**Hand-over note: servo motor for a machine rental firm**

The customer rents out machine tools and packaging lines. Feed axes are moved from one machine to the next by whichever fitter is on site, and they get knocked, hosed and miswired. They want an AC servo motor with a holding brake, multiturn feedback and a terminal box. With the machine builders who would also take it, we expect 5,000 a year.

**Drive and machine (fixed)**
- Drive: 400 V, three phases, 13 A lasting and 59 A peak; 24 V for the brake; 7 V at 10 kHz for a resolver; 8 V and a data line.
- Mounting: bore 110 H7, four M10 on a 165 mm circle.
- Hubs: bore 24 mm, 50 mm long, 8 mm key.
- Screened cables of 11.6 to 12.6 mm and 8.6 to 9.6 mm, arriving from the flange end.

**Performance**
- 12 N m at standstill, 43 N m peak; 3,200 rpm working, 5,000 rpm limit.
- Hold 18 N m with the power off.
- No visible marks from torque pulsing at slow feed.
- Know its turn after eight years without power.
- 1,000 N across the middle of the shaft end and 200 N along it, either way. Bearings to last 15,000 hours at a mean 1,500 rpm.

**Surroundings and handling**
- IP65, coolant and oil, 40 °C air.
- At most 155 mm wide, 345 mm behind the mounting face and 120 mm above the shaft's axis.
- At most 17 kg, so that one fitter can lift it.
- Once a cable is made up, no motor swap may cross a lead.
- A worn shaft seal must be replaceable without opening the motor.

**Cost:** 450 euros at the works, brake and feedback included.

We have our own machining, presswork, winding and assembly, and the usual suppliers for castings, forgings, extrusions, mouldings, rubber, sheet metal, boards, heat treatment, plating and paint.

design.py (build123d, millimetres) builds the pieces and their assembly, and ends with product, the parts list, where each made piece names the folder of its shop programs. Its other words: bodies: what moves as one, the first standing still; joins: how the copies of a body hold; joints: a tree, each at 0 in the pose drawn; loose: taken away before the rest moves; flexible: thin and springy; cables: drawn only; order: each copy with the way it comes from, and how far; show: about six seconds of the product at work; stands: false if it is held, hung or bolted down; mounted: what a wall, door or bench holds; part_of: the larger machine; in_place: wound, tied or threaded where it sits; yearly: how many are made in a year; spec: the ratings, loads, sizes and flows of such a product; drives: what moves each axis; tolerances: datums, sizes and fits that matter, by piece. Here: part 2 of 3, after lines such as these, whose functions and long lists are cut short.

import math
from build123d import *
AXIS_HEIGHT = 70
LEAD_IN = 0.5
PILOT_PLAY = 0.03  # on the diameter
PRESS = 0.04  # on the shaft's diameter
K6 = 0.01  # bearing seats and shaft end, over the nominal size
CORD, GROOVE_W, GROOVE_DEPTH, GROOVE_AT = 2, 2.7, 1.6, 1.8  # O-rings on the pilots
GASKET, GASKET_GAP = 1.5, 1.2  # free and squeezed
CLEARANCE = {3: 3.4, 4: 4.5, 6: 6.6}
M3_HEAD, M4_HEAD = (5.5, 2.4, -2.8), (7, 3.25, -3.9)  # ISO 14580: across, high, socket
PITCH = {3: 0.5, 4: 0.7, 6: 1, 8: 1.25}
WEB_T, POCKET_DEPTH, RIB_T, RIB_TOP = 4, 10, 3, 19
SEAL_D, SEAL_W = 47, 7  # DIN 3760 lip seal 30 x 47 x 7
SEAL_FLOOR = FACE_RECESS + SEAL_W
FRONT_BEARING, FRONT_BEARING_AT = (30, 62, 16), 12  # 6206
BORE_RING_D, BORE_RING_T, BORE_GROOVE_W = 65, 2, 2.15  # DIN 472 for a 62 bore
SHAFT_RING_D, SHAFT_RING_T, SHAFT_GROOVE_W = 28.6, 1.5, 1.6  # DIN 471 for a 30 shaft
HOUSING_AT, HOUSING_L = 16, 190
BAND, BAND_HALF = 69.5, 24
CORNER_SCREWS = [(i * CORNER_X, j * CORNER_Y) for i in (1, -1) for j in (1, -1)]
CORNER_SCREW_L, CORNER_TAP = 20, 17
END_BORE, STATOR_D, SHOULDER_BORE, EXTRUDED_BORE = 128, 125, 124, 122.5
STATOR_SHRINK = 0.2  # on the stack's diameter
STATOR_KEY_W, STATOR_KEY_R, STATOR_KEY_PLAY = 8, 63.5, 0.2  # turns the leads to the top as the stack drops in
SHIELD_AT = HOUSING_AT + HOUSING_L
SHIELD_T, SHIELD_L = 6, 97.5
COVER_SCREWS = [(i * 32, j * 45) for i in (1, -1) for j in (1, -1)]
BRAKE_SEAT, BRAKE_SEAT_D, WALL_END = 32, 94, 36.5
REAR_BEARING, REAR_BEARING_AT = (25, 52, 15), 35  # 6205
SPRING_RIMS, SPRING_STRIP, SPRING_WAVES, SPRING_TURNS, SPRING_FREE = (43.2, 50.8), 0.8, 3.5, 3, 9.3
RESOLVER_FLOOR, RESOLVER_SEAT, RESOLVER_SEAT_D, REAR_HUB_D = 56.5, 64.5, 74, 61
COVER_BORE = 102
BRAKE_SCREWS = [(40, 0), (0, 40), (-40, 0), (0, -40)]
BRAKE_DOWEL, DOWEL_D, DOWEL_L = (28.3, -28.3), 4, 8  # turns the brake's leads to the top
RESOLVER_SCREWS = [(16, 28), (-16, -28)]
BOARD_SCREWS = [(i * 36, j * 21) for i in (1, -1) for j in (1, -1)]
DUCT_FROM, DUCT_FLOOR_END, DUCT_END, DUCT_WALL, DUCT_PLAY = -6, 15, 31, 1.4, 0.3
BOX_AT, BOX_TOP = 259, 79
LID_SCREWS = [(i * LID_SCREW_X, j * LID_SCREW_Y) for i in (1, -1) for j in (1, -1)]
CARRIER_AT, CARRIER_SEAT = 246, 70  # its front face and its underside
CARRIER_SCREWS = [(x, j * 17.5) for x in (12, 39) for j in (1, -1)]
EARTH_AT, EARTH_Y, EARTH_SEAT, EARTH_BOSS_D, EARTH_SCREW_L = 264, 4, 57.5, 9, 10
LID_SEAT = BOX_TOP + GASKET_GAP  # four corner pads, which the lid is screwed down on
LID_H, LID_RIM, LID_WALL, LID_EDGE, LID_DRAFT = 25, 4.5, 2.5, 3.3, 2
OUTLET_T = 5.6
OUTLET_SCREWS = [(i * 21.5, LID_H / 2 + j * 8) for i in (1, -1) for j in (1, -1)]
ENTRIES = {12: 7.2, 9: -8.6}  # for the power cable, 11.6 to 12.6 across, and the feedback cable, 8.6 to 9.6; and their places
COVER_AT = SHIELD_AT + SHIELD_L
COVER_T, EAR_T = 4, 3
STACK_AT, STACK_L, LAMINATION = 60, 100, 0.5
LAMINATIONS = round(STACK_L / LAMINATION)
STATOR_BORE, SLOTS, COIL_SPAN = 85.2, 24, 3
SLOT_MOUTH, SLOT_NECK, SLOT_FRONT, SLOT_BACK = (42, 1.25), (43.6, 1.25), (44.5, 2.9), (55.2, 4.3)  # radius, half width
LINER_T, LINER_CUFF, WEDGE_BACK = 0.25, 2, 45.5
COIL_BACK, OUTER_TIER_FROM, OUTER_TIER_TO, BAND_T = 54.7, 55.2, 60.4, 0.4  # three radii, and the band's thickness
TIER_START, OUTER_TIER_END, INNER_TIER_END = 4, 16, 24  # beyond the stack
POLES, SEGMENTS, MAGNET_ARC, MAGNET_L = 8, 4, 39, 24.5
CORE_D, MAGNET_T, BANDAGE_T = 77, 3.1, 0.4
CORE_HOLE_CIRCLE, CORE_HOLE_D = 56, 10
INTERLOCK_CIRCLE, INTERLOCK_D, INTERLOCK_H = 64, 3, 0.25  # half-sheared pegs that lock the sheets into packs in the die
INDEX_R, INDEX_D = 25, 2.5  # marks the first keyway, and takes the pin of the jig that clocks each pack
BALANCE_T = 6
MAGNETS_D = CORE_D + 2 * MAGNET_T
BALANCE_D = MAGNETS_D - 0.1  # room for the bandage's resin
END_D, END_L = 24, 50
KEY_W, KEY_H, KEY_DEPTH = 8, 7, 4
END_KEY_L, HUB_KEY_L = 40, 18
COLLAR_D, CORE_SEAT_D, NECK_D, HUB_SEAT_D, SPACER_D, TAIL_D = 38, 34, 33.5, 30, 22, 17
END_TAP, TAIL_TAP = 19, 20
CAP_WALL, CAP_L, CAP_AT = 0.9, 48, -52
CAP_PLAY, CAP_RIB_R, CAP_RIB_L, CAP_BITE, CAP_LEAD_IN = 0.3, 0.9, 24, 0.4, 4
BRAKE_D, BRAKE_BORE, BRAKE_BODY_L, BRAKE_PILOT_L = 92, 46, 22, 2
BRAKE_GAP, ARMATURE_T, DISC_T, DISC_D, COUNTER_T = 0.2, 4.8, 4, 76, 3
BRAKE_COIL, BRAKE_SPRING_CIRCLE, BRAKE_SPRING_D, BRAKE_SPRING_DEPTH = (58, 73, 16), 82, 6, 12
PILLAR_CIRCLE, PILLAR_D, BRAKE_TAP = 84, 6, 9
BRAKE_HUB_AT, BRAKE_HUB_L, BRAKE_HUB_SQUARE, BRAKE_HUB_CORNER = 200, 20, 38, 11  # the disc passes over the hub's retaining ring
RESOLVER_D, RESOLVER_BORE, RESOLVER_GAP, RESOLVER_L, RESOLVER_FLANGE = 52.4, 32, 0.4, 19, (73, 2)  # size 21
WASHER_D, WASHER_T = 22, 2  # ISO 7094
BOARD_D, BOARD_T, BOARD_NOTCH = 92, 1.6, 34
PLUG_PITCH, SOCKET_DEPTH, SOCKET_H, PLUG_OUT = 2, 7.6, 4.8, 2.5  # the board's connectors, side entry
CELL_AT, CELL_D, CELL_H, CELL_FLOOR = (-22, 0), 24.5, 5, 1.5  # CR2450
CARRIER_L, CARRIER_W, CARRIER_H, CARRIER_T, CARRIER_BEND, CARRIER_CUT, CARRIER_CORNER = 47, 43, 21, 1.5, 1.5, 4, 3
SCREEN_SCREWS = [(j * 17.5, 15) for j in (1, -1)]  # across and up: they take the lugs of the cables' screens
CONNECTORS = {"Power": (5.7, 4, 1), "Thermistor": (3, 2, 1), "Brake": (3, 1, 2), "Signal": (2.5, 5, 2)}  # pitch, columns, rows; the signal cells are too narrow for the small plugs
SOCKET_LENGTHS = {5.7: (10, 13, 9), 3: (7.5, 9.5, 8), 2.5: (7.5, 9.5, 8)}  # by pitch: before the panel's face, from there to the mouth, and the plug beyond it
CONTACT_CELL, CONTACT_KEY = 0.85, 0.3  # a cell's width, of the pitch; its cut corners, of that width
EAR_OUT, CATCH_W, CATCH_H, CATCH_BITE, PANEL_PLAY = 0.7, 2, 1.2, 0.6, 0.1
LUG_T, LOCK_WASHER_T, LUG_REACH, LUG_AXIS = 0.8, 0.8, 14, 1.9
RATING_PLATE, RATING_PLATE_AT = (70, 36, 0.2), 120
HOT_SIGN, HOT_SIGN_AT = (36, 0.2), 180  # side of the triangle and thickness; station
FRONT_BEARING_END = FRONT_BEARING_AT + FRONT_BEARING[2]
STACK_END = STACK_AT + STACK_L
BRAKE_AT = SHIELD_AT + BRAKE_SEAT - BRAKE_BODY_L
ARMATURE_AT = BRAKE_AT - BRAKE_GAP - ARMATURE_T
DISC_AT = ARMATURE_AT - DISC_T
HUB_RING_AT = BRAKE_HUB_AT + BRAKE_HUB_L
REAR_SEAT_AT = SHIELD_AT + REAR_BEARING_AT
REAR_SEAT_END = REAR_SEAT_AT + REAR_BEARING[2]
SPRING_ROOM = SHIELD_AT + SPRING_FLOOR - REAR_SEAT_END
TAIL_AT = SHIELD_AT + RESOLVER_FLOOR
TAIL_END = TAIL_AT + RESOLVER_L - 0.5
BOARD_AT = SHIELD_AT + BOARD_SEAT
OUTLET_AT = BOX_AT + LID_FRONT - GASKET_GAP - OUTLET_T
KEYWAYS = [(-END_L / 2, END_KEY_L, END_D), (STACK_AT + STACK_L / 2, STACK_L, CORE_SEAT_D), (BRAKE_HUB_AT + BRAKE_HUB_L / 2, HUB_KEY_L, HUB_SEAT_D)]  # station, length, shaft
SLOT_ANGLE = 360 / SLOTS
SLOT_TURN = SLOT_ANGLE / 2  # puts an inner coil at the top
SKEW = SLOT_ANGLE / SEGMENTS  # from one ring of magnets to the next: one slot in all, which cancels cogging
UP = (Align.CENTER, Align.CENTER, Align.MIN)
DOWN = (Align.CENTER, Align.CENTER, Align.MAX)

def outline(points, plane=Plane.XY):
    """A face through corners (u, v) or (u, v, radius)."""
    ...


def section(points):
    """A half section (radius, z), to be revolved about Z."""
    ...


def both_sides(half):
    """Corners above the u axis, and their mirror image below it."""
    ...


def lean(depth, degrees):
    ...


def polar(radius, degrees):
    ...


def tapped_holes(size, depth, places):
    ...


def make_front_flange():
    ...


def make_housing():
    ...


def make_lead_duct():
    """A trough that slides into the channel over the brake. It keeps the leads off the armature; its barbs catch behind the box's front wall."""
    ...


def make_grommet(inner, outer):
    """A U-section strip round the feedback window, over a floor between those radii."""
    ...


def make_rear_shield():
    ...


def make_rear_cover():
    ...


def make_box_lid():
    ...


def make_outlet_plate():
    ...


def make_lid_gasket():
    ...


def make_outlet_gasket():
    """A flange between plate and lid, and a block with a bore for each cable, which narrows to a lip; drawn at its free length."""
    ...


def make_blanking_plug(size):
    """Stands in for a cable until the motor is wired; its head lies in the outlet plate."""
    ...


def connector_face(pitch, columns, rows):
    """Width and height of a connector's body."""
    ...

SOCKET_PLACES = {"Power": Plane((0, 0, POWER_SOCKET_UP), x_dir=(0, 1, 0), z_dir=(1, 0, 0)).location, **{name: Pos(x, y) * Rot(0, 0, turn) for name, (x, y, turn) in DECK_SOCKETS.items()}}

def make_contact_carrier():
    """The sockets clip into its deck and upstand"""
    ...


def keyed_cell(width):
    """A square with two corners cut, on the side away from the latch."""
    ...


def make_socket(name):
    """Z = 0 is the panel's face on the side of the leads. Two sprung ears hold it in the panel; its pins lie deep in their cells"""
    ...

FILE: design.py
def make_plug(name):
    """The mating half, shipped in its socket; the cable's cores are crimped and clicked in once they are through the outlet. Its latch hooks behind the catch."""
    pitch, columns, rows = CONNECTORS[name]
    (width, height), (_, mouth, length) = connector_face(pitch, columns, rows), SOCKET_LENGTHS[pitch]
    top, arm, hook, end = height / 2, height / 2 + CATCH_H + 0.1, height / 2 + CATCH_H - CATCH_BITE, mouth + length
    with BuildPart() as plug:
        with Locations((0, 0, mouth)):
            Box(width, height, length, align=UP)
        with BuildSketch(Plane.XY.offset(mouth)):
            with GridLocations(pitch, pitch, columns, rows):
                add(keyed_cell(CONTACT_CELL * pitch - 0.1))
        extrude(amount=0.3 - 2 * pitch)
        latch = [(top, mouth + 3), (arm, mouth + 3), (arm, mouth - 3.55), (hook, mouth - 3.55), (arm, mouth - 5), (arm + 0.9, mouth - 5), (arm + 0.9, end), (arm, end), (arm, mouth + 4), (top, mouth + 4)]
        extrude(outline(latch, Plane.YZ), amount=1.5, both=True)
        with BuildSketch(Plane.XY.offset(end)):
            with GridLocations(pitch, pitch, columns, rows):
                Rectangle(0.7 * pitch, 0.7 * pitch)
        extrude(amount=1 - length, mode=Mode.SUBTRACT)
    return plug.part


def make_earth_lug():
    with BuildPart() as lug:
        with BuildSketch():
            Circle(4)
            Rectangle(LUG_REACH - 4, 3.6, align=(Align.MAX, Align.CENTER))
            Circle(4.3 / 2, mode=Mode.SUBTRACT)
        extrude(amount=LUG_T)
        with BuildSketch(Plane.YZ.offset(-LUG_REACH)):
            with Locations((0, LUG_AXIS)):
                Circle(1.7)
        extrude(amount=7)
    return lug.part


# ---------------------------------------------------------------- stator
SLOT = both_sides([(*SLOT_BACK, 1), SLOT_FRONT, SLOT_NECK, SLOT_MOUTH])
WELD_NOTCH = (STATOR_D / 2 + 0.5, 4)  # radius of its centre, and its diameter
WELD_ANGLES = [45 - SLOT_TURN + 90 * k for k in range(4)]


def slot_half_width(radius, inset=0):
    return SLOT_FRONT[1] + (radius - SLOT_FRONT[0]) * (SLOT_BACK[1] - SLOT_FRONT[1]) / (SLOT_BACK[0] - SLOT_FRONT[0]) - inset


def make_stator_lamination():
    with BuildPart() as lamination:
        with BuildSketch():
            Circle((STATOR_D + STATOR_SHRINK) / 2)
            RectangleRounded(STATOR_KEY_R - STATOR_KEY_PLAY, STATOR_KEY_W - STATOR_KEY_PLAY, 0.3, rotation=-SLOT_TURN, align=(Align.MIN, Align.CENTER))
            Circle(STATOR_BORE / 2, mode=Mode.SUBTRACT)
            with PolarLocations(0, SLOTS):
                add(outline(SLOT), mode=Mode.SUBTRACT)
            with Locations(*[polar(WELD_NOTCH[0], a) for a in WELD_ANGLES]):
                Circle(WELD_NOTCH[1] / 2, mode=Mode.SUBTRACT)
        extrude(amount=LAMINATION)
    return lamination.part


def liner_shoulder():
    """The liner's inner face under a tooth's tip: where it leaves the flank, and where it ends at the slot's neck."""
    (x0, y0), (x1, y1) = SLOT_NECK, SLOT_FRONT
    run = (x1 - x0) / (y1 - y0)
    end = x0 + LINER_T * math.hypot(1, run)
    side = slot_half_width(x1, LINER_T)
    return [(end + run * (side - y0), side), (end, y0)]


def make_slot_liner():
    """It runs round under both tooth tips as far as the neck, and so laps the wedge by 2.5 mm."""
    back = SLOT_BACK[0] - LINER_T
    with BuildPart() as liner:
        with BuildSketch():
            add(outline(both_sides([(*SLOT_BACK, 1), SLOT_FRONT, SLOT_NECK])))
            add(outline(both_sides([(back, slot_half_width(back, LINER_T), 1 - LINER_T), *liner_shoulder(), SLOT_MOUTH])), mode=Mode.SUBTRACT)
        extrude(amount=STACK_L + 2 * LINER_CUFF)
    return liner.part


def make_slot_wedge():
    """It slides in inside the liner."""
    back = WEDGE_BACK - 0.1
    with BuildPart() as wedge:
        extrude(outline(both_sides([(back, slot_half_width(back, LINER_T)), *liner_shoulder()])), amount=STACK_L + 2 * LINER_CUFF)
    return wedge.part


def coil_loop(side, beyond, corner):
    """Two rounded frames, near and far, whose long sides lie on the outer (1) or inner (-1) flanks of a coil's slots."""
    turn, frames = math.radians(COIL_SPAN * SLOT_ANGLE / 2), []
    flank = [(r, side * slot_half_width(r, LINER_T)) for r in (SLOT_FRONT[0], SLOT_BACK[0])]
    (x0, y0), (x1, y1) = [(r * math.cos(turn) - t * math.sin(turn), r * math.sin(turn) + t * math.cos(turn)) for r, t in flank]
    for x in (36, 62):
        with BuildSketch(Plane.YZ.offset(x)) as frame:
            RectangleRounded(2 * (y0 + (x - x0) * (y1 - y0) / (x1 - x0)), STACK_L + 2 * beyond, corner)
        frames.append(frame.sketch.face())
    return frames


def make_inner_coil():
    """Its end turns run straight out and cross behind those of the outer coils."""
    end = STACK_L / 2 + INNER_TIER_END + 1
    with BuildPart() as coil:
        loft(coil_loop(1, INNER_TIER_END, 10))
        loft(coil_loop(-1, OUTER_TIER_END + 0.5, 4), mode=Mode.SUBTRACT)
        revolve(section([(WEDGE_BACK, -end), (COIL_BACK, -end), (COIL_BACK, end), (WEDGE_BACK, end)]), Axis.Z, mode=Mode.INTERSECT)
    return coil.part


def make_outer_coil():
    """Its end turns are bent out over the yoke."""
    start, end = STACK_L / 2 + TIER_START, STACK_L / 2 + OUTER_TIER_END
    bend = [(WEDGE_BACK, start + 1, 5), (COIL_BACK - 2, end - 0.1, 4), (OUTER_TIER_TO, end - 0.1, 2), (OUTER_TIER_TO, start - 0.5, 1), (COIL_BACK, start - 1.5)]
    with BuildPart() as window:
        loft(coil_loop(-1, INNER_TIER_END, 1))
        Cylinder(OUTER_TIER_FROM, 2 * STACK_L, mode=Mode.INTERSECT)
    with BuildPart() as coil:
        loft(coil_loop(1, OUTER_TIER_END, 7))
        revolve(section(both_sides(bend)), Axis.Z, mode=Mode.INTERSECT)
        loft(coil_loop(-1, TIER_START, 1), mode=Mode.SUBTRACT)
        add(window.part, mode=Mode.SUBTRACT)
    return coil.part


def make_ring(bore, outside, length):
    with BuildPart() as ring:
        with BuildSketch():
            Circle(outside / 2)
            Circle(bore / 2, mode=Mode.SUBTRACT)
        extrude(amount=length)
    return ring.part


def make_thermistor():
    with BuildPart() as sensor:
        Box(4, 6, 3, align=UP)
        fillet(sensor.edges().filter_by(Axis.Z), 1)
    return sensor.part


# ---------------------------------------------------------------- rotor
# diameter, and the station where it ends
SHAFT_STEPS = [(END_D + K6, 0), (FRONT_BEARING[0] + K6, FRONT_BEARING_END), (COLLAR_D, STACK_AT - BALANCE_T), (CORE_SEAT_D + PRESS, STACK_END + BALANCE_T + 2),
               (NECK_D, BRAKE_HUB_AT), (HUB_SEAT_D, REAR_SEAT_AT), (REAR_BEARING[0] + K6, REAR_SEAT_END + 1), (SPACER_D, TAIL_AT), (TAIL_D - 2 * K6, TAIL_END)]
SHAFT_GROOVES = [FRONT_BEARING_AT - SHAFT_GROOVE_W, HUB_RING_AT]


def shaft_outline():
    """From the output end to the tail, with a lead-in wherever something is pushed on."""
    points, start, before = [], -END_L, 0
    for (d, end), (after, _) in zip(SHAFT_STEPS, SHAFT_STEPS[1:] + [(0, 0)]):
        r, first, last = d / 2, min(LEAD_IN, (d - before) / 2), min(LEAD_IN, (d - after) / 2)
        points += [(r - first, start), (r, start + 2 * first)] if first > 0 else [(r, start)]
        points += [(r, end - 2 * last), (r - last, end)] if last > 0 else [(r, end)]
        start, before = end, d
    return [p for p, q in zip(points, points[1:] + [(0, 0)]) if math.dist(p, q) > 1e-6]


def make_shaft():
    with BuildPart() as shaft:
        revolve(section([(0, -END_L), *shaft_outline(), (0, TAIL_END)]), Axis.Z)
        for z in SHAFT_GROOVES:
            revolve(section([(SHAFT_RING_D / 2, z), (COLLAR_D, z), (COLLAR_D, z + SHAFT_GROOVE_W), (SHAFT_RING_D / 2, z + SHAFT_GROOVE_W)]), Axis.Z, mode=Mode.SUBTRACT)
        for station, length, d in KEYWAYS:
            with BuildSketch(Plane.XZ.offset(d / 2 - KEY_DEPTH)):
                with Locations((0, station)):
                    SlotOverall(length, KEY_W, rotation=90)
            extrude(amount=KEY_H, mode=Mode.SUBTRACT)
        add(tapped_holes(8, END_TAP, [Pos(0, 0, -END_L) * Rot(180, 0, 0)]) + tapped_holes(6, TAIL_TAP, [Pos(0, 0, TAIL_END)]), mode=Mode.SUBTRACT)
        with Locations((0, 0, -END_L)):
            Cone(5, 0, lean(5, 60), align=UP, mode=Mode.SUBTRACT)
        with Locations((0, 0, TAIL_END)):
            Cone(0, 4, lean(4, 60), align=DOWN, mode=Mode.SUBTRACT)
    return shaft.part


def make_key(length):
    with BuildPart() as key:
        with BuildSketch():
            SlotOverall(length, KEY_W + 2 * K6)
        extrude(amount=KEY_H)
        chamfer(key.edges().group_by(Axis.Z)[0] + key.edges().group_by(Axis.Z)[-1], 0.3)
    return key.part


POLE_RIB = (CORE_D / 2 + 0.8, 3.6)  # radius and width of the ribs that space the magnets
CORE_KEYWAY = (CORE_SEAT_D / 2 + KEY_H - KEY_DEPTH + 0.3, KEY_W + 0.1, 0.4)  # reach, width, corner
CORE_KEYWAYS = [180 / POLES + 90 * j + (j - (SEGMENTS - 1) / 2) * SKEW for j in range(SEGMENTS)]  # each of the four packs takes the key in the next
INDEX_HOLE = polar(INDEX_R, CORE_KEYWAYS[0] + SKEW)
INTERLOCKS = [polar(INTERLOCK_CIRCLE / 2, 3 * 180 / POLES + 90 * k) for k in range(4)]


def rotor_sheet():
    with BuildPart() as lamination:
        with BuildSketch():
            Circle(CORE_D / 2)
            with PolarLocations(POLE_RIB[0] - 1, POLES, 180 / POLES):
                RectangleRounded(2, POLE_RIB[1], 0.3)
            Circle(CORE_SEAT_D / 2, mode=Mode.SUBTRACT)
            for angle in CORE_KEYWAYS:
                RectangleRounded(*CORE_KEYWAY, rotation=angle, align=(Align.MIN, Align.CENTER), mode=Mode.SUBTRACT)
            with PolarLocations(CORE_HOLE_CIRCLE / 2, POLES):
                Circle(CORE_HOLE_D / 2, mode=Mode.SUBTRACT)
            with Locations(INDEX_HOLE):
                Circle(INDEX_D / 2, mode=Mode.SUBTRACT)
        extrude(amount=LAMINATION)
    return lamination.part


def make_rotor_lamination():
    """Its pegs lock in the pits of the next sheet."""
    with BuildPart() as lamination:
        add(rotor_sheet())
        with Locations(*INTERLOCKS):
            Cylinder(INTERLOCK_D / 2, INTERLOCK_H, align=UP, mode=Mode.SUBTRACT)
            with Locations((0, 0, LAMINATION)):
                Cylinder(INTERLOCK_D / 2, INTERLOCK_H, align=UP)
    return lamination.part


def make_rotor_end_lamination():
    """Pierced where the others have their pegs, it ends a pack."""
    with BuildPart() as lamination:
        add(rotor_sheet())
        with Locations(*INTERLOCKS):
            Hole(INTERLOCK_D / 2)
    return lamination.part


def make_balancing_plate():
    bore, rim = CORE_SEAT_D / 2, BALANCE_D / 2
    with BuildPart() as plate:
        revolve(section([(bore, 0), (rim, 0), (rim, BALANCE_T), (bore, BALANCE_T)]), Axis.Z)
        chamfer(plate.edges().filter_by(GeomType.CIRCLE), LEAD_IN)
    return plate.part


def make_magnet():
    with BuildPart() as magnet:
        revolve(section(both_sides([(CORE_D / 2, MAGNET_L / 2), (MAGNETS_D / 2, MAGNET_L / 2)])), Axis.Z, MAGNET_ARC)
    return magnet.part


def make_shaft_cap():
    """Z runs from the closed end; a channel on the underside takes the key."""
    bore, crest = (END_D + CAP_PLAY) / 2, END_D / 2 + KEY_H - KEY_DEPTH + 0.3
    bodies = []
    for wall in (CAP_WALL, 0):
        with BuildPart() as body:
            with BuildSketch(Plane.XY.offset(-wall)) as plan:
                Circle(bore + wall)
                with Locations((0, -crest - wall)):
                    RectangleRounded(KEY_W + 1 + 2 * wall, crest, 0.5 + wall, align=(Align.CENTER, Align.MIN))
                fillet([v for v in plan.vertices() if -crest + 2 < v.Y < 0], 1.6 - wall)
            with BuildSketch(Plane.XY.offset(CAP_L)):
                add(offset(plan.sketch_local, lean(CAP_L + wall, 0.5), mode=Mode.PRIVATE))
            loft()
            fillet(body.edges().group_by(Axis.Z)[0], 0.3 + wall)
            if not wall:  # three ribs with a lead-in grip the shaft, and the wall springs out over them
                tip = CAP_RIB_R - lean(CAP_RIB_L, 0.6)
                with PolarLocations(END_D / 2 - CAP_BITE + CAP_RIB_R, 3, 90):
                    Cone(CAP_RIB_R, tip, CAP_RIB_L, align=UP, mode=Mode.SUBTRACT)
                    with Locations((0, 0, CAP_RIB_L)):
                        Cone(tip, 0.05, CAP_LEAD_IN, align=UP, mode=Mode.SUBTRACT)
        bodies.append(body.part)
    with BuildPart() as cap:
        add(bodies[0])
        add(bodies[1], mode=Mode.SUBTRACT)
    return cap.part


# ---------------------------------------------------------------- bearings, rings and seals
def make_inner_ring(bore, outside, width):
    with BuildPart() as ring:
        add(make_ring(bore, bore + 0.32 * (outside - bore), width))
        chamfer(ring.edges().filter_by(GeomType.CIRCLE).sort_by(SortBy.RADIUS)[:2], 0.6)
        with Locations((0, 0, width / 2)):
            Torus((bore + outside) / 4, 0.15 * (outside - bore) + 0.03, mode=Mode.SUBTRACT)
    return ring.part


def make_outer_ring(bore, outside, width):
    """With its balls and both seals, as one"""
    lip, land, r = (bore + 0.32 * (outside - bore)) / 2 + 0.05, outside / 2 - 0.16 * (outside - bore), outside / 2
    with BuildPart() as ring:
        revolve(section([(lip, 0.5), (land, 0.5), (land, 0), (r, 0, 1), (r, width, 1), (land, width), (land, width - 0.5), (lip, width - 0.5)]), Axis.Z)
        with Locations((0, 0, width / 2)):
            Torus((bore + outside) / 4, 0.15 * (outside - bore))
    return ring.part


def make_retaining_ring(groove, width, thickness):
    """Width: how far it stands out of its groove's floor; negative in a bore."""
    middle = (groove + width) / 2
    with BuildPart() as ring:
        with BuildSketch():
            Circle(max(groove / 2, groove / 2 + width))
            Circle(min(groove / 2, groove / 2 + width), mode=Mode.SUBTRACT)
            with Locations((0, middle)):
                Rectangle(groove / 8, 3 * abs(width), mode=Mode.SUBTRACT)
            with Locations(polar(middle, 73), polar(middle, 107)):
                Circle(1, mode=Mode.SUBTRACT)
        extrude(amount=thickness)
    return ring.part


def make_wave_spring():
    """A strip wound on edge, each turn standing on the crests of the one before; drawn 0.2 higher than its room on each side."""
    layer, slopes = (SPRING_ROOM + 0.4) / SPRING_TURNS, round(2 * SPRING_WAVES)
    rise = layer - SPRING_STRIP - 0.02
    levels = [min(k // slopes, SPRING_TURNS - 1) * layer + k % 2 * rise - 0.2 for k in range(SPRING_TURNS * slopes + 2)]  # troughs and crests by turns

    def height(angle):
        k, along = divmod(angle * slopes / 360, 1)
        start, end = levels[int(k)], levels[int(k) + 1]
        return start + (end - start) * (1 - math.cos(math.pi * along)) / 2

    angles = [k * 90 / slopes for k in range(4 * SPRING_TURNS * slopes + 1)]
    rims = [Edge.make_spline([Vector(*polar(d / 2, a), height(a)) for a in angles], parameters=angles) for d in SPRING_RIMS]
    with BuildPart() as spring:
        add(Solid.extrude(Face.make_surface_from_curves(*rims), (0, 0, SPRING_STRIP)))
    return spring.part


def make_dowel():
    with BuildPart() as dowel:
        Cylinder(DOWEL_D / 2, DOWEL_L, align=UP)
        chamfer(dowel.edges().filter_by(GeomType.CIRCLE), 0.4)
    return dowel.part


def make_shaft_seal():
    """Z runs from its closed back, which goes in first; the lip faces the oil or coolant outside"""
    r, lip = SEAL_D / 2 + 0.02, FRONT_BEARING[0] / 2 - 0.15
    with BuildPart() as seal:
        revolve(section([(lip + 0.8, 0), (r - 0.4, 0), (r, 0.6), (r, SEAL_W - 0.6), (r - 0.4, SEAL_W), (r - 1.6, SEAL_W), (r - 1.6, 1.6), (lip + 2.4, 1.6), (lip + 2.4, SEAL_W - 1), (lip + 1, SEAL_W - 1), (lip, SEAL_W - 2.2), (lip + 0.8, 2.5)]), Axis.Z)
    return seal.part


def make_o_ring(bore):
    """As stretched into its groove: it presses on the floor and on the bore alike."""
    with BuildPart() as ring:
        Torus((bore - GROOVE_DEPTH) / 2, CORD / 2)
    return ring.part


def make_screw(size, length, head, height, drive, crown=None):
    """Drive: the size of its hexagon socket, or of its six-lobed one if negative."""
    with BuildPart() as screw:
        revolve(section([(0, height), (head / 2, height, crown or height / 4), (head / 2, 0), (size / 2, 0), (size / 2, 0.12 * size - length), (0.38 * size, -length), (0, -length)]), Axis.Z)
        with BuildSketch(Plane.XY.offset(height)):
            if drive > 0:
                RegularPolygon(drive / 2, 6, major_radius=False)
            else:
                Circle(-drive / 2)
                with PolarLocations(-0.55 * drive, 6):
                    Circle(-0.19 * drive, mode=Mode.SUBTRACT)
        extrude(amount=-0.6 * height, mode=Mode.SUBTRACT)
    return screw.part


# ---------------------------------------------------------------- brake, closed by its springs
PILLAR_L = BRAKE_AT - DISC_AT


def make_brake_body():
    with BuildPart() as body:
        r, bore, seat = BRAKE_D / 2, BRAKE_BORE / 2, (REAR_BEARING[1] - PILOT_PLAY) / 2
        inner, outer, depth = BRAKE_COIL[0] / 2, BRAKE_COIL[1] / 2, BRAKE_COIL[2]
        end = BRAKE_BODY_L + BRAKE_PILOT_L
        revolve(section([(bore, 0), (inner, 0), (inner, depth), (outer, depth), (outer, 0), (r, 0), (r, BRAKE_BODY_L - LEAD_IN), (r - LEAD_IN, BRAKE_BODY_L), (seat, BRAKE_BODY_L), (seat, end - 0.3), (seat - 0.3, end), (bore, end)]), Axis.Z)
        with PolarLocations(BRAKE_SPRING_CIRCLE / 2, 8, 22.5):
            Cylinder(BRAKE_SPRING_D / 2 + 0.2, BRAKE_SPRING_DEPTH, align=UP, mode=Mode.SUBTRACT)
        add(tapped_holes(4, BRAKE_TAP, [Pos(x, y, BRAKE_BODY_L) for x, y in BRAKE_SCREWS]), mode=Mode.SUBTRACT)
        with Locations((*BRAKE_DOWEL, BRAKE_BODY_L)):
            Cylinder((DOWEL_D + 0.3) / 2, DOWEL_L - 3, align=DOWN, mode=Mode.SUBTRACT)
    return body.part


def make_brake_armature():
    with BuildPart() as armature:
        with BuildSketch():
            Circle(BRAKE_D / 2)
            Circle(BRAKE_BORE / 2, mode=Mode.SUBTRACT)
            with PolarLocations(PILLAR_CIRCLE / 2 + 2, 4, 45):
                SlotCenterToCenter(4, PILLAR_D + 0.1, mode=Mode.SUBTRACT)
        extrude(amount=ARMATURE_T)
    return armature.part


def make_brake_counter_plate():
    with BuildPart() as plate:
        add(make_ring(BRAKE_BORE + 4, BRAKE_D, COUNTER_T))
        with PolarLocations(PILLAR_CIRCLE / 2, 4, 45):
            Cylinder(PILLAR_D / 2, COUNTER_T + PILLAR_L, align=UP)
    return plate.part


def make_brake_disc():
    with BuildPart() as disc:
        with BuildSketch():
            Circle(DISC_D / 2)
            RectangleRounded(BRAKE_HUB_SQUARE + 0.06, BRAKE_HUB_SQUARE + 0.06, BRAKE_HUB_CORNER, rotation=45, mode=Mode.SUBTRACT)
        extrude(amount=DISC_T)
    return disc.part


def make_brake_hub():
    with BuildPart() as hub:
        with BuildSketch():
            RectangleRounded(BRAKE_HUB_SQUARE, BRAKE_HUB_SQUARE, BRAKE_HUB_CORNER, rotation=45)
            Circle(HUB_SEAT_D / 2 + K6, mode=Mode.SUBTRACT)
            Rectangle(KEY_W + 4 * K6, HUB_SEAT_D / 2 + KEY_H - KEY_DEPTH + 0.3, align=(Align.CENTER, Align.MAX), mode=Mode.SUBTRACT)
        extrude(amount=BRAKE_HUB_L)
        chamfer(hub.faces().sort_by(Axis.Z)[-1].outer_wire().edges(), 2 * LEAD_IN)  # leads it into the disc
    return hub.part


# ---------------------------------------------------------------- feedback
def make_resolver_stator():
    """Z = 0 is the seat of its flange; the winding's stack lies in front, the transformer behind."""
    r, bore, front, rear = (RESOLVER_D - PILOT_PLAY) / 2, RESOLVER_BORE / 2, RESOLVER_FLOOR - RESOLVER_SEAT + 1, RESOLVER_FLOOR - RESOLVER_SEAT + RESOLVER_L - 1
    rim, thick = RESOLVER_FLANGE[0] / 2, RESOLVER_FLANGE[1]
    with BuildPart() as stator:
        revolve(section([(bore, front), (r - LEAD_IN, front), (r, front + LEAD_IN), (r, 0), (rim, 0), (rim, thick), (r, thick), (r, rear), (bore, rear), (bore, 4), (bore + 5, 4), (bore + 5, 2), (bore, 2)]), Axis.Z)
        with BuildSketch():
            for x, y in RESOLVER_SCREWS:
                with BuildLine(mode=Mode.PRIVATE) as arc:
                    CenterArc((0, 0), math.hypot(x, y), math.degrees(math.atan2(y, x)) - 12, 24)
                SlotArc(arc.edges()[0], CLEARANCE[3])
        extrude(amount=thick, dir=(0, 0, 1), mode=Mode.SUBTRACT)
    return stator.part


def make_resolver_rotor():
    r, bore, hub = RESOLVER_BORE / 2 - RESOLVER_GAP, TAIL_D / 2, SPACER_D / 2
    with BuildPart() as rotor:
        revolve(section([(bore, 0), (hub, 0), (hub, 1), (r, 1), (r, 10), (hub, 10), (hub, 12), (r, 12), (r, RESOLVER_L - 1), (hub, RESOLVER_L - 1), (hub, RESOLVER_L), (bore, RESOLVER_L)]), Axis.Z)
    return rotor.part


def plug_width(ways):
    return PLUG_PITCH * (ways - 1) + 4


BOARD_NOTCHES = [(1, plug_width(10) + 6), (-1, plug_width(6) + 6)]  # side, width


def make_feedback_board():
    with BuildPart() as board:
        with BuildSketch():
            Circle(BOARD_D / 2)
            for side, width in BOARD_NOTCHES:
                with Locations((0, side * (BOARD_NOTCH + 10))):
                    RectangleRounded(width, 20, 2, mode=Mode.SUBTRACT)
            with Locations(*BOARD_SCREWS):
                Circle(3.2 / 2, mode=Mode.SUBTRACT)
        extrude(amount=BOARD_T)
    return board.part


def make_board_socket(ways):
    """Its mouth is at y = 0 and faces +Y; the slot in its roof keys the plug."""
    with BuildPart() as socket:
        Box(plug_width(ways), SOCKET_DEPTH, SOCKET_H, align=(Align.CENTER, Align.MAX, Align.MIN))
        with Locations((0, 0, 0.6)):
            Box(plug_width(ways) - 1.2, SOCKET_DEPTH - 3, SOCKET_H - 1.2, align=(Align.CENTER, Align.MAX, Align.MIN), mode=Mode.SUBTRACT)
            Box(3, SOCKET_DEPTH - 3, SOCKET_H, align=(Align.CENTER, Align.MAX, Align.MIN), mode=Mode.SUBTRACT)
    return socket.part


def make_board_plug(ways):
    with BuildPart() as plug:
        with Locations((0, PLUG_OUT, 0.6)):
            Box(plug_width(ways) - 1.2, SOCKET_DEPTH - 3 + PLUG_OUT, SOCKET_H - 1.2, align=(Align.CENTER, Align.MAX, Align.MIN))
            Box(3, SOCKET_DEPTH - 3 + PLUG_OUT, SOCKET_H - 0.6, align=(Align.CENTER, Align.MAX, Align.MIN))
    return plug.part


def make_cell_holder():
    with BuildPart() as holder:
        r, top = CELL_D / 2 + 0.15, CELL_FLOOR + CELL_H
        revolve(section([(0, 0), (r + 1, 0), (r + 1, top + 1.2), (r + 0.2, top + 1.2), (r - 0.6, top + 0.2), (r - 0.6, top), (r, top), (r, CELL_FLOOR), (0, CELL_FLOOR)]), Axis.Z)
        with Locations((0, 0, CELL_FLOOR)):
            Box(2 * CELL_D, 14, 2 * CELL_H, align=UP, mode=Mode.SUBTRACT)
            Box(14, 2 * CELL_D, 2 * CELL_H, align=UP, mode=Mode.SUBTRACT)
    return holder.part


def make_cell():
    with BuildPart() as cell:
        Cylinder(CELL_D / 2, CELL_H, align=UP)
        fillet(cell.edges().filter_by(GeomType.CIRCLE).sort_by(Axis.Z)[0], 0.5)
    return cell.part


def make_rating_plate():
    with BuildPart() as plate:
        with BuildSketch():
            RectangleRounded(*RATING_PLATE[:2], 2)
        extrude(amount=RATING_PLATE[2])
    return plate.part


def make_hot_surface_sign():
    """A triangle, drawn point down; its place on the housing turns it upright."""
    side, thick = HOT_SIGN
    half = side * math.sqrt(3) / 4
    with BuildPart() as sign:
        extrude(outline([(0, -half, 2), (side / 2, half, 2), (-side / 2, half, 2)]), amount=thick)
    return sign.part


# ---------------------------------------------------------------- places
def on_axis(station, turn=0):
    return Plane((station, 0, AXIS_HEIGHT), x_dir=(0, 1, 0), z_dir=(1, 0, 0)).location * Rot(0, 0, turn)


def in_box(station, height):
    return Pos(station, 0, AXIS_HEIGHT + height)


FORWARD = Rot(180, 0, 0)
INNER_COILS = [30 + 60 * k for k in range(6)]
OUTER_COILS = [60 * k for k in range(6)]
CORE_TURNS = [-90 - angle for angle in CORE_KEYWAYS]  # the keys lie underneath
MAGNET_PLACES = [(STACK_AT + (j + 0.5) * STACK_L / SEGMENTS, turn + k * 360 / POLES) for j, turn in enumerate(CORE_TURNS) for k in range(POLES)]
END_TURN_AT = STACK_END + INNER_TIER_END
THERMISTOR_COILS, THERMISTOR_R = INNER_COILS[:3], 48  # one on each phase
PACK = LAMINATIONS // SEGMENTS
O_RINGS = {"Housing O-ring": END_BORE, "Cover O-ring": COVER_BORE}
O_RING_AT = GROOVE_AT + GROOVE_W / 2
SQUEEZE = (GASKET - GASKET_GAP) / 2

if __name__ == "__main__":
    stator_lamination, rotor_lamination, end_lamination = make_stator_lamination(), make_rotor_lamination(), make_rotor_end_lamination()
    magnet, thermistor = make_magnet(), make_thermistor()
    liner, wedge, inner_coil, outer_coil = make_slot_liner(), make_slot_wedge(), make_inner_coil(), make_outer_coil()
    end_band = make_ring(2 * OUTER_TIER_TO, 2 * (OUTER_TIER_TO + BAND_T), OUTER_TIER_END - TIER_START)
    balancing_plate, shaft_ring = make_balancing_plate(), make_retaining_ring(SHAFT_RING_D, 4, SHAFT_RING_T)
    brake_spring = make_ring(BRAKE_SPRING_D - 2.4, BRAKE_SPRING_D, BRAKE_SPRING_DEPTH + BRAKE_GAP)
    m6, m4, m3 = make_screw(6, CORNER_SCREW_L, 10, 4, 4), make_screw(4, 12, *M4_HEAD), make_screw(3, 8, *M3_HEAD)
    button, housing_o_ring = make_screw(4, 12, 7.6, 2.2, 2.5, 1.8), make_o_ring(END_BORE)
    board, carrier, earth = on_axis(BOARD_AT + BOARD_T), in_box(CARRIER_AT, CARRIER_SEAT), in_box(EARTH_AT, EARTH_SEAT) * Pos(0, EARTH_Y)
    outlet = on_axis(OUTLET_AT) * Pos(0, LID_SEAT)
    keys = [on_axis(station) * Plane((0, KEY_DEPTH - d / 2, 0), x_dir=(0, 0, 1), z_dir=(0, -1, 0)).location for station, _, d in KEYWAYS]
    assembly = Compound(children=[
        on_axis(0) * make_front_flange(),  # Front flange-1
        on_axis(HOUSING_AT) * make_housing(),  # Housing-1
        on_axis(SHIELD_AT) * make_rear_shield(),  # Rear shield-1
        on_axis(COVER_AT) * make_rear_cover(),  # Rear cover-1
        in_box(BOX_AT, LID_SEAT) * make_box_lid(),  # Box lid-1
        outlet * make_outlet_plate(),  # Outlet plate-1
        in_box(BOX_AT, BOX_TOP - SQUEEZE) * make_lid_gasket(),  # Lid gasket-1
        outlet * Pos(0, LID_H / 2, OUTLET_T - SQUEEZE) * make_outlet_gasket(),  # Outlet gasket-1
        outlet * Pos(ENTRIES[12], LID_H / 2, OUTLET_T - SQUEEZE) * make_blanking_plug(12),  # Power entry plug-1
        outlet * Pos(ENTRIES[9], LID_H / 2, OUTLET_T - SQUEEZE) * make_blanking_plug(9),  # Feedback entry plug-1
        *[on_axis(station) * housing_o_ring for station in (HOUSING_AT + O_RING_AT, SHIELD_AT - O_RING_AT)],  # Housing O-ring
        on_axis(COVER_AT - O_RING_AT) * make_o_ring(COVER_BORE),  # Cover O-ring-1
        *[on_axis(STACK_AT + k * LAMINATION, SLOT_TURN) * stator_lamination for k in range(LAMINATIONS)],  # Stator lamination
        *[on_axis(STACK_AT - LINER_CUFF, SLOT_TURN + k * SLOT_ANGLE) * liner for k in range(SLOTS)],  # Slot liner
        *[on_axis(STACK_AT - LINER_CUFF, SLOT_TURN + k * SLOT_ANGLE) * wedge for k in range(SLOTS)],  # Slot wedge
        *[on_axis(STACK_AT + STACK_L / 2, a) * outer_coil for a in OUTER_COILS],  # Outer stator coil
        *[on_axis(STACK_AT + STACK_L / 2, a) * inner_coil for a in INNER_COILS],  # Inner stator coil
        *[on_axis(station) * end_band for station in (STACK_AT - OUTER_TIER_END, STACK_END + TIER_START)],  # End turn band

        *[on_axis(END_TURN_AT, a) * Pos(THERMISTOR_R, 0) * thermistor for a in THERMISTOR_COILS],  # Thermistor
        on_axis(0) * make_shaft(),  # Shaft-1
        *[on_axis(STACK_AT + (j * PACK + k) * LAMINATION, turn) * rotor_lamination for j, turn in enumerate(CORE_TURNS) for k in range(PACK - 1)],  # Rotor lamination
        *[on_axis(STACK_AT + ((j + 1) * PACK - 1) * LAMINATION, turn) * end_lamination for j, turn in enumerate(CORE_TURNS)],  # Rotor end lamination
        *[on_axis(station) * balancing_plate for station in (STACK_AT - BALANCE_T, STACK_END)],  # Balancing plate
        *[on_axis(station, angle - MAGNET_ARC / 2) * magnet for station, angle in MAGNET_PLACES],  # Rotor magnet
        on_axis(STACK_AT - BALANCE_T + 1) * make_ring(MAGNETS_D, MAGNETS_D + 2 * BANDAGE_T, STACK_L + 2 * BALANCE_T - 2),  # Rotor bandage-1
        keys[0] * make_key(END_KEY_L),  # Shaft key-1
        keys[1] * make_key(STACK_L),  # Core key-1
        keys[2] * make_key(HUB_KEY_L),  # Hub key-1
        on_axis(CAP_AT) * make_shaft_cap(),  # Shaft cap-1
        on_axis(FRONT_BEARING_AT) * make_inner_ring(*FRONT_BEARING),  # Front bearing inner ring-1
        on_axis(FRONT_BEARING_AT) * make_outer_ring(*FRONT_BEARING),  # Front bearing outer ring-1
        on_axis(REAR_SEAT_AT) * make_inner_ring(*REAR_BEARING),  # Rear bearing inner ring-1
        on_axis(REAR_SEAT_AT) * make_outer_ring(*REAR_BEARING),  # Rear bearing outer ring-1
        on_axis(FRONT_BEARING_END) * make_retaining_ring(BORE_RING_D, -5, BORE_RING_T),  # Bore retaining ring-1
        *[on_axis(station) * shaft_ring for station in (FRONT_BEARING_AT - SHAFT_RING_T, HUB_RING_AT)],  # Shaft retaining ring
        on_axis(REAR_SEAT_END) * make_wave_spring(),  # Wave spring-1
        on_axis(SEAL_FLOOR) * FORWARD * make_shaft_seal(),  # Shaft seal-1
        on_axis(BRAKE_AT) * make_brake_body(),  # Brake body-1
        on_axis(BRAKE_AT + 0.5) * make_ring(*BRAKE_COIL[:2], BRAKE_COIL[2] - 0.5),  # Brake coil-1
        *[on_axis(BRAKE_AT - BRAKE_GAP, 22.5 + 45 * k) * Pos(BRAKE_SPRING_CIRCLE / 2, 0) * brake_spring for k in range(8)],  # Brake spring
        on_axis(ARMATURE_AT) * make_brake_armature(),  # Brake armature-1
        on_axis(DISC_AT - COUNTER_T) * make_brake_counter_plate(),  # Brake counter plate-1
        on_axis(DISC_AT) * make_brake_disc(),  # Brake disc-1
        on_axis(BRAKE_HUB_AT) * make_brake_hub(),  # Brake hub-1
        on_axis(SHIELD_AT + WALL_END - DOWEL_L) * Pos(*BRAKE_DOWEL) * make_dowel(),  # Brake dowel-1
        on_axis(SHIELD_AT + RESOLVER_SEAT) * make_resolver_stator(),  # Resolver stator-1
        on_axis(TAIL_AT) * make_resolver_rotor(),  # Resolver rotor-1
        on_axis(TAIL_AT + RESOLVER_L) * make_ring(CLEARANCE[6], WASHER_D, WASHER_T),  # Resolver washer-1
        on_axis(TAIL_AT + RESOLVER_L + WASHER_T) * m6,  # Resolver bolt-1
        on_axis(BOARD_AT) * make_feedback_board(),  # Feedback board-1
        board * Pos(0, BOARD_NOTCH - 1) * make_board_socket(10),  # Feedback socket-1
        board * Pos(0, BOARD_NOTCH - 1) * make_board_plug(10),  # Feedback plug-1
        board * Rot(0, 0, 180) * Pos(0, BOARD_NOTCH - 1) * make_board_socket(6),  # Resolver socket-1
        board * Rot(0, 0, 180) * Pos(0, BOARD_NOTCH - 1) * make_board_plug(6),  # Resolver plug-1
        board * Pos(*CELL_AT) * make_cell_holder(),  # Cell holder-1
        board * Pos(*CELL_AT, CELL_FLOOR) * make_cell(),  # Lithium cell-1
        carrier * make_contact_carrier(),  # Contact carrier-1
        carrier * SOCKET_PLACES["Power"] * make_socket("Power"),  # Power socket-1
        carrier * SOCKET_PLACES["Power"] * make_plug("Power"),  # Power plug-1
        carrier * SOCKET_PLACES["Thermistor"] * make_socket("Thermistor"),  # Thermistor socket-1
        carrier * SOCKET_PLACES["Thermistor"] * make_plug("Thermistor"),  # Thermistor plug-1
        carrier * SOCKET_PLACES["Brake"] * make_socket("Brake"),  # Brake socket-1
        carrier * SOCKET_PLACES["Brake"] * make_plug("Brake"),  # Brake plug-1
        carrier * SOCKET_PLACES["Signal"] * make_socket("Signal"),  # Signal socket-1
        carrier * SOCKET_PLACES["Signal"] * make_plug("Signal"),  # Signal plug-1
        on_axis(SHIELD_AT) * make_lead_duct(),  # Lead duct-1
        on_axis(SHIELD_AT) * make_grommet(50.3, 54.3),  # Feedback grommet-1
        earth * make_earth_lug(),  # Earth lug-1
        earth * Pos(0, 0, LUG_T) * make_ring(4.3, 8, LOCK_WASHER_T),  # Earth washer-1
        earth * Pos(0, 0, LUG_T + LOCK_WASHER_T) * make_screw(4, EARTH_SCREW_L, *M4_HEAD),  # Earth screw-1
        *[on_axis(POCKET_DEPTH) * Pos(x, y) * FORWARD * m6 for x, y in CORNER_SCREWS],  # Corner screw
        *[on_axis(SHIELD_AT + SHIELD_T) * Pos(x, y) * m6 for x, y in CORNER_SCREWS],  # Corner screw
        *[on_axis(SHIELD_AT + WALL_END) * Pos(x, y) * m4 for x, y in BRAKE_SCREWS],  # Brake screw
        *[on_axis(COVER_AT + EAR_T) * Pos(x, y) * button for x, y in COVER_SCREWS],  # Cover screw
        *[in_box(BOX_AT, LID_SEAT + LID_RIM) * Pos(x, y) * m4 for x, y in LID_SCREWS],  # Lid screw
        *[outlet * Pos(x, y) * FORWARD * button for x, y in OUTLET_SCREWS],  # Outlet screw
        *[on_axis(SHIELD_AT + RESOLVER_SEAT + RESOLVER_FLANGE[1]) * Pos(x, y) * m3 for x, y in RESOLVER_SCREWS],  # Resolver screw
        *[board * Pos(x, y) * m3 for x, y in BOARD_SCREWS],  # Board screw
        *[carrier * Pos(x, y, CARRIER_T) * m3 for x, y in CARRIER_SCREWS],  # Carrier screw
        *[carrier * Plane.YZ.location * Pos(y, z) * FORWARD * m3 for y, z in SCREEN_SCREWS],  # Screen screw
        Pos(RATING_PLATE_AT, BAND, AXIS_HEIGHT) * Rot(-90, 0, 0) * make_rating_plate(),  # Rating plate-1
        Pos(HOT_SIGN_AT, BAND, AXIS_HEIGHT) * Rot(-90, 0, 0) * make_hot_surface_sign(),  # Hot-surface sign-1
    ])


# ---------------------------------------------------------------- the product
def copies(name, count):
    return [f"{name}-{k + 1}" for k in range(count)]


def made(folder, material, finish):
    return {"folder": folder, "material": material, "finish": finish}


def bought(name, material, finish, grams=None, **more):
    return {"bought": name, "material": material, "finish": finish, **({"grams": grams} if grams else {}), **more}


def thread(size, start, end, male=False):
    return {"male": male, "d": size, "pitch": PITCH[size], "from": list(start), "to": list(end)}


def screw(name, size, length, finish):
    return bought(name, "steel 8.8", finish, threads=[thread(size, (0, 0, 0), (0, 0, -length), True)])


def put(names, way, travel):
    return {"put": [names] if isinstance(names, str) else names, "from": list(way), "travel": travel}


def toleranced(diameter, z, size):
    return {"at": [0, diameter / 2, z], "size": size}


def placed(radius, z, band):
    return {"at": [0, radius, z], "place": band}


def drawing(face, register, *seats):
    """Datum A is the face that a piece seats on, B its register."""
    return {"general": "ISO 2768-mK", "datums": [face, register["at"]], "features": [register, *seats]}


def at(station, across, height):
    return [round(station, 2), round(across, 2), round(AXIS_HEIGHT + height, 2)]


def wire(d, colour, *points):
    """Points: station, across, height, and the way the wire runs there."""
    return {"d": d, "finish": colour, "through": [["frame", at(*p[:3]), list(p[3])] for p in points]}


BLACK = "#3a3b39 paint"
REAR, FRONT, TOP, BELOW = (1, 0, 0), (-1, 0, 0), (0, 0, 1), (0, 0, -1)
BRAKE = "spring-applied holding brake 22 N m, 24 V 0.9 A, 92 mm"
CONTACT_RATINGS = {5.7: "600 V AC 23 A, earth contact first", 3: "250 V 5 A", 2.5: "250 V 3 A"}
RESOLVER = "brushless resolver, size 21, 7 V 10 kHz"
PACKS = [[f"Rotor lamination-{j * (PACK - 1) + k}" for k in range(1, PACK)] + [f"Rotor end lamination-{j + 1}"] for j in range(SEGMENTS)]
STATOR, CORE = copies("Stator lamination", LAMINATIONS), [sheet for pack in PACKS for sheet in pack]
MAGNETS, LINERS, WEDGES = copies("Rotor magnet", POLES * SEGMENTS), copies("Slot liner", SLOTS), copies("Slot wedge", SLOTS)
OUTER, INNER = copies("Outer stator coil", 6), copies("Inner stator coil", 6)
THERMISTORS, SOCKETS, PLUGS = copies("Thermistor", 3), [f"{name} socket-1" for name in CONNECTORS], [f"{name} plug-1" for name in CONNECTORS]
BRAKE_PARTS = ["Brake body-1", "Brake coil-1", *copies("Brake spring", 8), "Brake armature-1", "Brake counter plate-1", "Brake disc-1"]
CORNER = copies("Corner screw", 8)
MIDDLE = LAMINATIONS // 2


def slot_at(angle):
    return round((angle - SLOT_TURN) / SLOT_ANGLE) % SLOTS


def contacts(name):
    """Station, across and height at which the leads enter a socket."""
    pitch, columns, rows = CONNECTORS[name]
    cells = [SOCKET_PLACES[name] * Pos(pitch * (i - (columns - 1) / 2), pitch * (j - (rows - 1) / 2), -SOCKET_LENGTHS[pitch][0]) for i in range(columns) for j in range(rows)]
    return sorted(((CARRIER_AT + c.position.X, c.position.Y, CARRIER_SEAT + c.position.Z) for c in cells), key=lambda c: (round(c[1], 1), c[0]))


def coil_end(angle):
    """Where a wire leaves the rear end turn of the coil nearest that angle."""
    if round(angle / 30) % 2:
        return END_TURN_AT, *polar((WEDGE_BACK + COIL_BACK) / 2, angle)
    return STACK_END + OUTER_TIER_END, *polar((OUTER_TIER_FROM + OUTER_TIER_TO) / 2, angle)


def arc(start, end, station, radius):
    """Points on an arc behind the rear end turns."""
    way = 1 if end > start else -1
    return [(station, *polar(radius, a), (0, *polar(way, a + 90))) for a in (start + way * LINK_RAMP, (start + end) / 2, end - way * LINK_RAMP)]


def coil_link(start, end, station, radius):
    """A sleeved link between two coil ends."""
    return wire(2, "#e8dfc0 plastic", (*coil_end(start), REAR), *arc(start, end, station, radius), (*coil_end(end), FRONT))


def phase_lead(angle, contact, colour):
    """From a coil's end, through the duct and up to the power socket."""
    x, y, z = contact
    return wire(2.6, colour, (*coil_end(angle), REAR), (DUCT_AT + 2, y, PHASE_RUN, REAR), (x - 2 * LEAD_BEND, y, PHASE_RUN, REAR), (x - LEAD_BEND, y, PHASE_RUN + LEAD_BEND, TOP),
                (x - LEAD_BEND, y, z - LEAD_BEND, TOP), (x, y, z, REAR))


def earth_lead(x, y, z):
    low = EARTH_SEAT + LUG_AXIS
    return wire(2.6, "#7fae1b plastic", (x, y, z, FRONT), (x - (z - low) / 2, y, (z + low) / 2, BELOW), (x, y, low, REAR), (EARTH_AT - LUG_REACH, EARTH_Y, low, REAR))


def aux_lead(contact, lane, colour, *start):
    """Up beside the phases, and back under the carrier to its socket."""
    x, y, z = contact
    run = z - AUX_BEND
    return wire(1.2, colour, *start, (AUX_RISE, lane, run - AUX_BEND, TOP), (AUX_RISE + AUX_BEND, lane, run, REAR), (x - 3 * AUX_BEND, lane, run, REAR), (x - AUX_BEND, y, run, REAR), (x, y, z, TOP))


def thermistor_end(angle, side):
    return END_TURN_AT + 3, *polar(THERMISTOR_R, angle + side)


LINK_RAMP, COIL_ENDS = 11, 8  # degrees: to reach the arc, and from a coil's middle to its two ends
# All coils are wound the same way, and the current enters each at its higher angle and leaves at its lower. The first coils of U, V and W
# stand 30 degrees apart, which is 120 electrical; the other three of a phase follow at each 90, and the last ends meet in the star.
PHASES = [(120, 13, 57), (90, 12, 51), (60, 12, 47)]  # first coil, and the place of the links behind the end turns and their radius
STAR = sorted((first - 270 - COIL_ENDS) % 360 for first, _, _ in PHASES)
PLUG_AT, PLUG_END = BOARD_AT + BOARD_T + SOCKET_H / 2, BOARD_NOTCH - 1 + PLUG_OUT
DUCT_AT, PHASE_RUN, AUX_RUN, AUX_RISE, LEAD_BEND, AUX_BEND = SHIELD_AT + DUCT_FROM, 53, 50, 230, 8, 4
AUX_LANES = (12.4, 11.1)
CABLES = [
    *[phase_lead(first + COIL_ENDS, contact, colour) for (first, _, _), contact, colour in zip(PHASES, contacts("Power"), ("brown plastic", "black plastic", "grey plastic"))],
    *[coil_link(first - 90 * k - COIL_ENDS, first - 90 * (k + 1) + COIL_ENDS, END_TURN_AT + behind, radius) for first, behind, radius in PHASES for k in range(3)],
    *[coil_link(start, end, END_TURN_AT + 13, 49) for start, end in zip(STAR, STAR[1:])],
    earth_lead(*contacts("Power")[3]),
    # the three thermistors lie in series
    *[wire(1.2, "white plastic", (*thermistor_end(start, 1), REAR), *arc(start, end, END_TURN_AT + 10, 42), (*thermistor_end(end, -1), FRONT)) for start, end in zip(THERMISTOR_COILS, THERMISTOR_COILS[1:])],
    *[aux_lead(contact, -lane, "white plastic", (*thermistor_end(coil, side), REAR), *arc(coil, 106, END_TURN_AT + 11, 45), (DUCT_AT + 2, -lane, AUX_RUN, REAR), (AUX_RISE - AUX_BEND, -lane, AUX_RUN, REAR))
      for contact, lane, coil, side in zip(contacts("Thermistor"), AUX_LANES, THERMISTOR_COILS[::-2], (1, -1))],
    *[aux_lead(contact, lane, colour, (AUX_RISE, lane, math.sqrt((BRAKE_D / 2) ** 2 - lane ** 2), TOP)) for contact, lane, colour in zip(contacts("Brake"), AUX_LANES, ("red plastic", "blue plastic"))],
    *[wire(0.9, "violet plastic", (x, y, z, BELOW), (x + 5, PLUG_PITCH * (k - 4.5), 53, BELOW), (PLUG_AT, PLUG_PITCH * (k - 4.5), PLUG_END + 5, BELOW), (PLUG_AT, PLUG_PITCH * (k - 4.5), PLUG_END, BELOW))
      for k, (x, y, z) in enumerate(contacts("Signal"))],
    *[wire(0.9, colour, (TAIL_AT + RESOLVER_L - 1, PLUG_PITCH * (k - 2.5), -22, REAR), (TAIL_AT + RESOLVER_L + 3, PLUG_PITCH * (k - 2.5), -26, BELOW), (TAIL_AT + RESOLVER_L + 3, PLUG_PITCH * (k - 2.5), -38, BELOW),
           ((TAIL_AT + RESOLVER_L + 3 + PLUG_AT) / 2, PLUG_PITCH * (k - 2.5), -42.5, REAR), (PLUG_AT, PLUG_PITCH * (k - 2.5), -38, TOP), (PLUG_AT, PLUG_PITCH * (k - 2.5), -PLUG_END, TOP))
      for k, colour in enumerate(("white plastic", "green plastic", "red plastic", "black plastic", "yellow plastic", "blue plastic"))],
]

product = {
    "name": "Industrial AC servo motor MKD090B with holding brake and multiturn resolver",
    "yearly": 5000,
    "part_of": "machine tool feed axis",
    "stands": False,
    "mounted": ["Front flange-1"],
    "pieces": {
        "Front flange": made("front_flange", "aluminium A380", BLACK),
        "Housing": made("housing", "aluminium 6063-T6", BLACK),
        "Rear shield": made("rear_shield", "aluminium A380", BLACK),
        "Rear cover": made("rear_cover", "aluminium A380", BLACK),
        "Box lid": made("box_lid", "aluminium A380", BLACK),
        "Outlet plate": made("outlet_plate", "aluminium A380", BLACK),
        "Lid gasket": made("lid_gasket", "rubber FKM", "black rubber"),
        "Outlet gasket": made("outlet_gasket", "rubber FKM", "black rubber"),
        "Stator lamination": made("stator_lamination", "electrical steel M400-50A", "steel"),
        "Rotor lamination": made("rotor_lamination", "electrical steel M400-50A", "steel"),
        "Rotor end lamination": made("rotor_end_lamination", "electrical steel M400-50A", "steel"),
        "Shaft": made("shaft", "steel C45", "steel"),
        "Balancing plate": made("balancing_plate", "stainless steel 303", "stainless steel"),
        "Shaft cap": {**made("shaft_cap", "LDPE", "#b5362e plastic"), "flexible": True},
        "Contact carrier": made("contact_carrier", "galvanised steel DX51D", "zinc steel"),
        "Lead duct": made("lead_duct", "PA6-GF30 V0", "grey plastic"),
        "Feedback board": made("feedback_board", "FR4", "green"),
        **{f"{name} entry plug": bought(f"blanking pin for a cable seal, {size} mm", "PA6", "black plastic") for name, size in zip(("Power", "Feedback"), ENTRIES)},
        **{name: bought(f"ORING {bore - 2 * CORD}x{CORD}", "rubber FKM", "black rubber") for name, bore in O_RINGS.items()},
        "Slot liner": bought("aramid slot liner 0.25, class F", "aramid paper", "#e8dfc0 plastic", 0.7),
        "Slot wedge": bought("glass laminate slot wedge", "glass epoxy", "#c9b872 plastic", 1),
        "Outer stator coil": bought("coil of enamelled copper wire, 15 turns of 3 x 0.9, class F, 13 A", "copper", "copper", 89),
        "Inner stator coil": bought("coil of enamelled copper wire, 15 turns of 3 x 0.9, class F, 13 A, long", "copper", "copper", 91),
        "End turn band": bought("glass tape over phase paper", "glass tape", "white plastic", 3),
        "Thermistor": bought("PTC thermistor 155 C in a sleeve, one of a triple set to DIN 44082", "ceramic", "white plastic", 0.2),
        # magnetised radially, north and south by turns
        "Rotor magnet": bought("arc magnet NdFeB N38SH, coated", "NdFeB", "nickel", 16),
        "Rotor bandage": bought("glass tape with epoxy", "glass tape", "#d8cf9a plastic", 21),
        "Shaft key": bought(f"parallel key DIN 6885 A 8x7x{END_KEY_L}", "steel C45", "steel"),
        "Core key": bought(f"parallel key DIN 6885 A 8x7x{STACK_L}", "steel C45", "steel"),
        "Hub key": bought(f"parallel key DIN 6885 A 8x7x{HUB_KEY_L}", "steel C45", "steel"),
        "Front bearing inner ring": bought("ball bearing 6206-2RS C3, 30x62x16, seals and grease to 150 C", "bearing steel 100Cr6", "steel", 60),
        "Front bearing outer ring": bought("ball bearing 6206-2RS C3, 30x62x16, seals and grease to 150 C", "bearing steel 100Cr6", "steel", 140),
        "Rear bearing inner ring": bought("ball bearing 6205-2RS C3, 25x52x15, seals and grease to 150 C", "bearing steel 100Cr6", "steel", 40),
        "Rear bearing outer ring": bought("ball bearing 6205-2RS C3, 25x52x15, seals and grease to 150 C", "bearing steel 100Cr6", "steel", 90),
        "Bore retaining ring": bought("circlip DIN 472 62x2", "spring steel", "blackened steel", flexible=True),
        "Shaft retaining ring": bought("circlip DIN 471 30x1.5", "spring steel", "blackened steel", flexible=True),
        "Wave spring": bought(f"crest-to-crest wave spring for a 52 bore, {SPRING_FREE} high when free, 260 N at {SPRING_ROOM}", "stainless spring steel 301", "stainless steel", flexible=True),
        "Shaft seal": bought("radial shaft seal DIN 3760 A 30x47x7, stainless garter", "rubber FKM", "brown rubber", 8),
        # drawn closed, as it is without power; at 24 V its armature lifts 0.2 and frees the disc before the shaft turns
        "Brake body": bought(BRAKE, "steel", "zinc steel", 620, threads=[thread(4, (x, y, BRAKE_BODY_L), (x, y, BRAKE_BODY_L - BRAKE_TAP)) for x, y in BRAKE_SCREWS]),
        "Brake coil": bought(BRAKE, "copper", "copper", 130),
        "Brake spring": bought(BRAKE, "spring steel", "steel", 1),
        "Brake armature": bought(BRAKE, "steel", "zinc steel", 175),
        "Brake counter plate": bought(BRAKE, "steel", "zinc steel", 115),
        "Brake disc": bought(BRAKE, "friction lining", "#6b5a48 plastic", 28),
        "Brake hub": bought("square hub for the brake, bore 30 with keyway", "steel", "steel", 85),
        "Brake dowel": bought(f"ISO2338 {DOWEL_D}x{DOWEL_L}", "steel", "steel"),
        "Resolver stator": bought(RESOLVER, "steel", "stainless steel", 150),
        "Resolver rotor": bought(RESOLVER, "steel", "copper", 60),
        "Resolver washer": bought("washer ISO 7094 M6", "steel", "zinc steel"),
        "Resolver bolt": screw("low head cap screw DIN 7984 M6x20, thread lock", 6, CORNER_SCREW_L, "blackened steel"),
        "Feedback socket": bought("board connector, keyed, 10 ways, pitch 2, side entry, to 125 C", "PA6-GF30 V0", "white plastic", 1),
        "Feedback plug": bought("board connector, keyed, 10 ways, pitch 2, side entry, to 125 C", "PA6-GF30 V0", "white plastic", 1),
        "Resolver socket": bought("board connector, keyed, 6 ways, pitch 2, side entry, to 125 C", "PA6-GF30 V0", "white plastic", 0.6),
        "Resolver plug": bought("board connector, keyed, 6 ways, pitch 2, side entry, to 125 C", "PA6-GF30 V0", "white plastic", 0.6),
        "Cell holder": bought("coin cell holder for CR2450", "PA6", "black plastic", 2),
        "Lithium cell": bought("primary cell CR2450HR, 3 V 0.55 Ah, to 125 C", "stainless steel", "stainless steel", 6.5),
        **{f"{name} {half}": bought(f"latching connector, polarised, {kind}, {columns * rows} ways in {rows} x {columns}, pitch {pitch}, {CONTACT_RATINGS[pitch]}, to 125 C", "PA6-GF30 V0", "black plastic")
           for name, (pitch, columns, rows) in CONNECTORS.items() for half, kind in (("socket", "panel housing with crimp pins"), ("plug", "cable housing with crimp sockets"))},
        "Feedback grommet": bought("U-section grommet strip for 4 mm walls, cut to length", "silicone", "black rubber"),
        "Earth lug": bought("ring terminal M4, 1.5 mm2", "copper", "tin"),
        "Earth washer": bought("serrated lock washer DIN 6798 M4", "steel", "zinc steel"),
        "Earth screw": screw("cheese head screw ISO 14580 M4x10", 4, EARTH_SCREW_L, "zinc steel"),
        "Corner screw": screw("low head cap screw DIN 7984 M6x20, thread lock", 6, CORNER_SCREW_L, BLACK),
        "Brake screw": screw("cheese head screw ISO 14580 M4x12, thread lock", 4, 12, "zinc steel"),
        "Lid screw": screw("cheese head screw ISO 14580 M4x12, thread lock", 4, 12, BLACK),
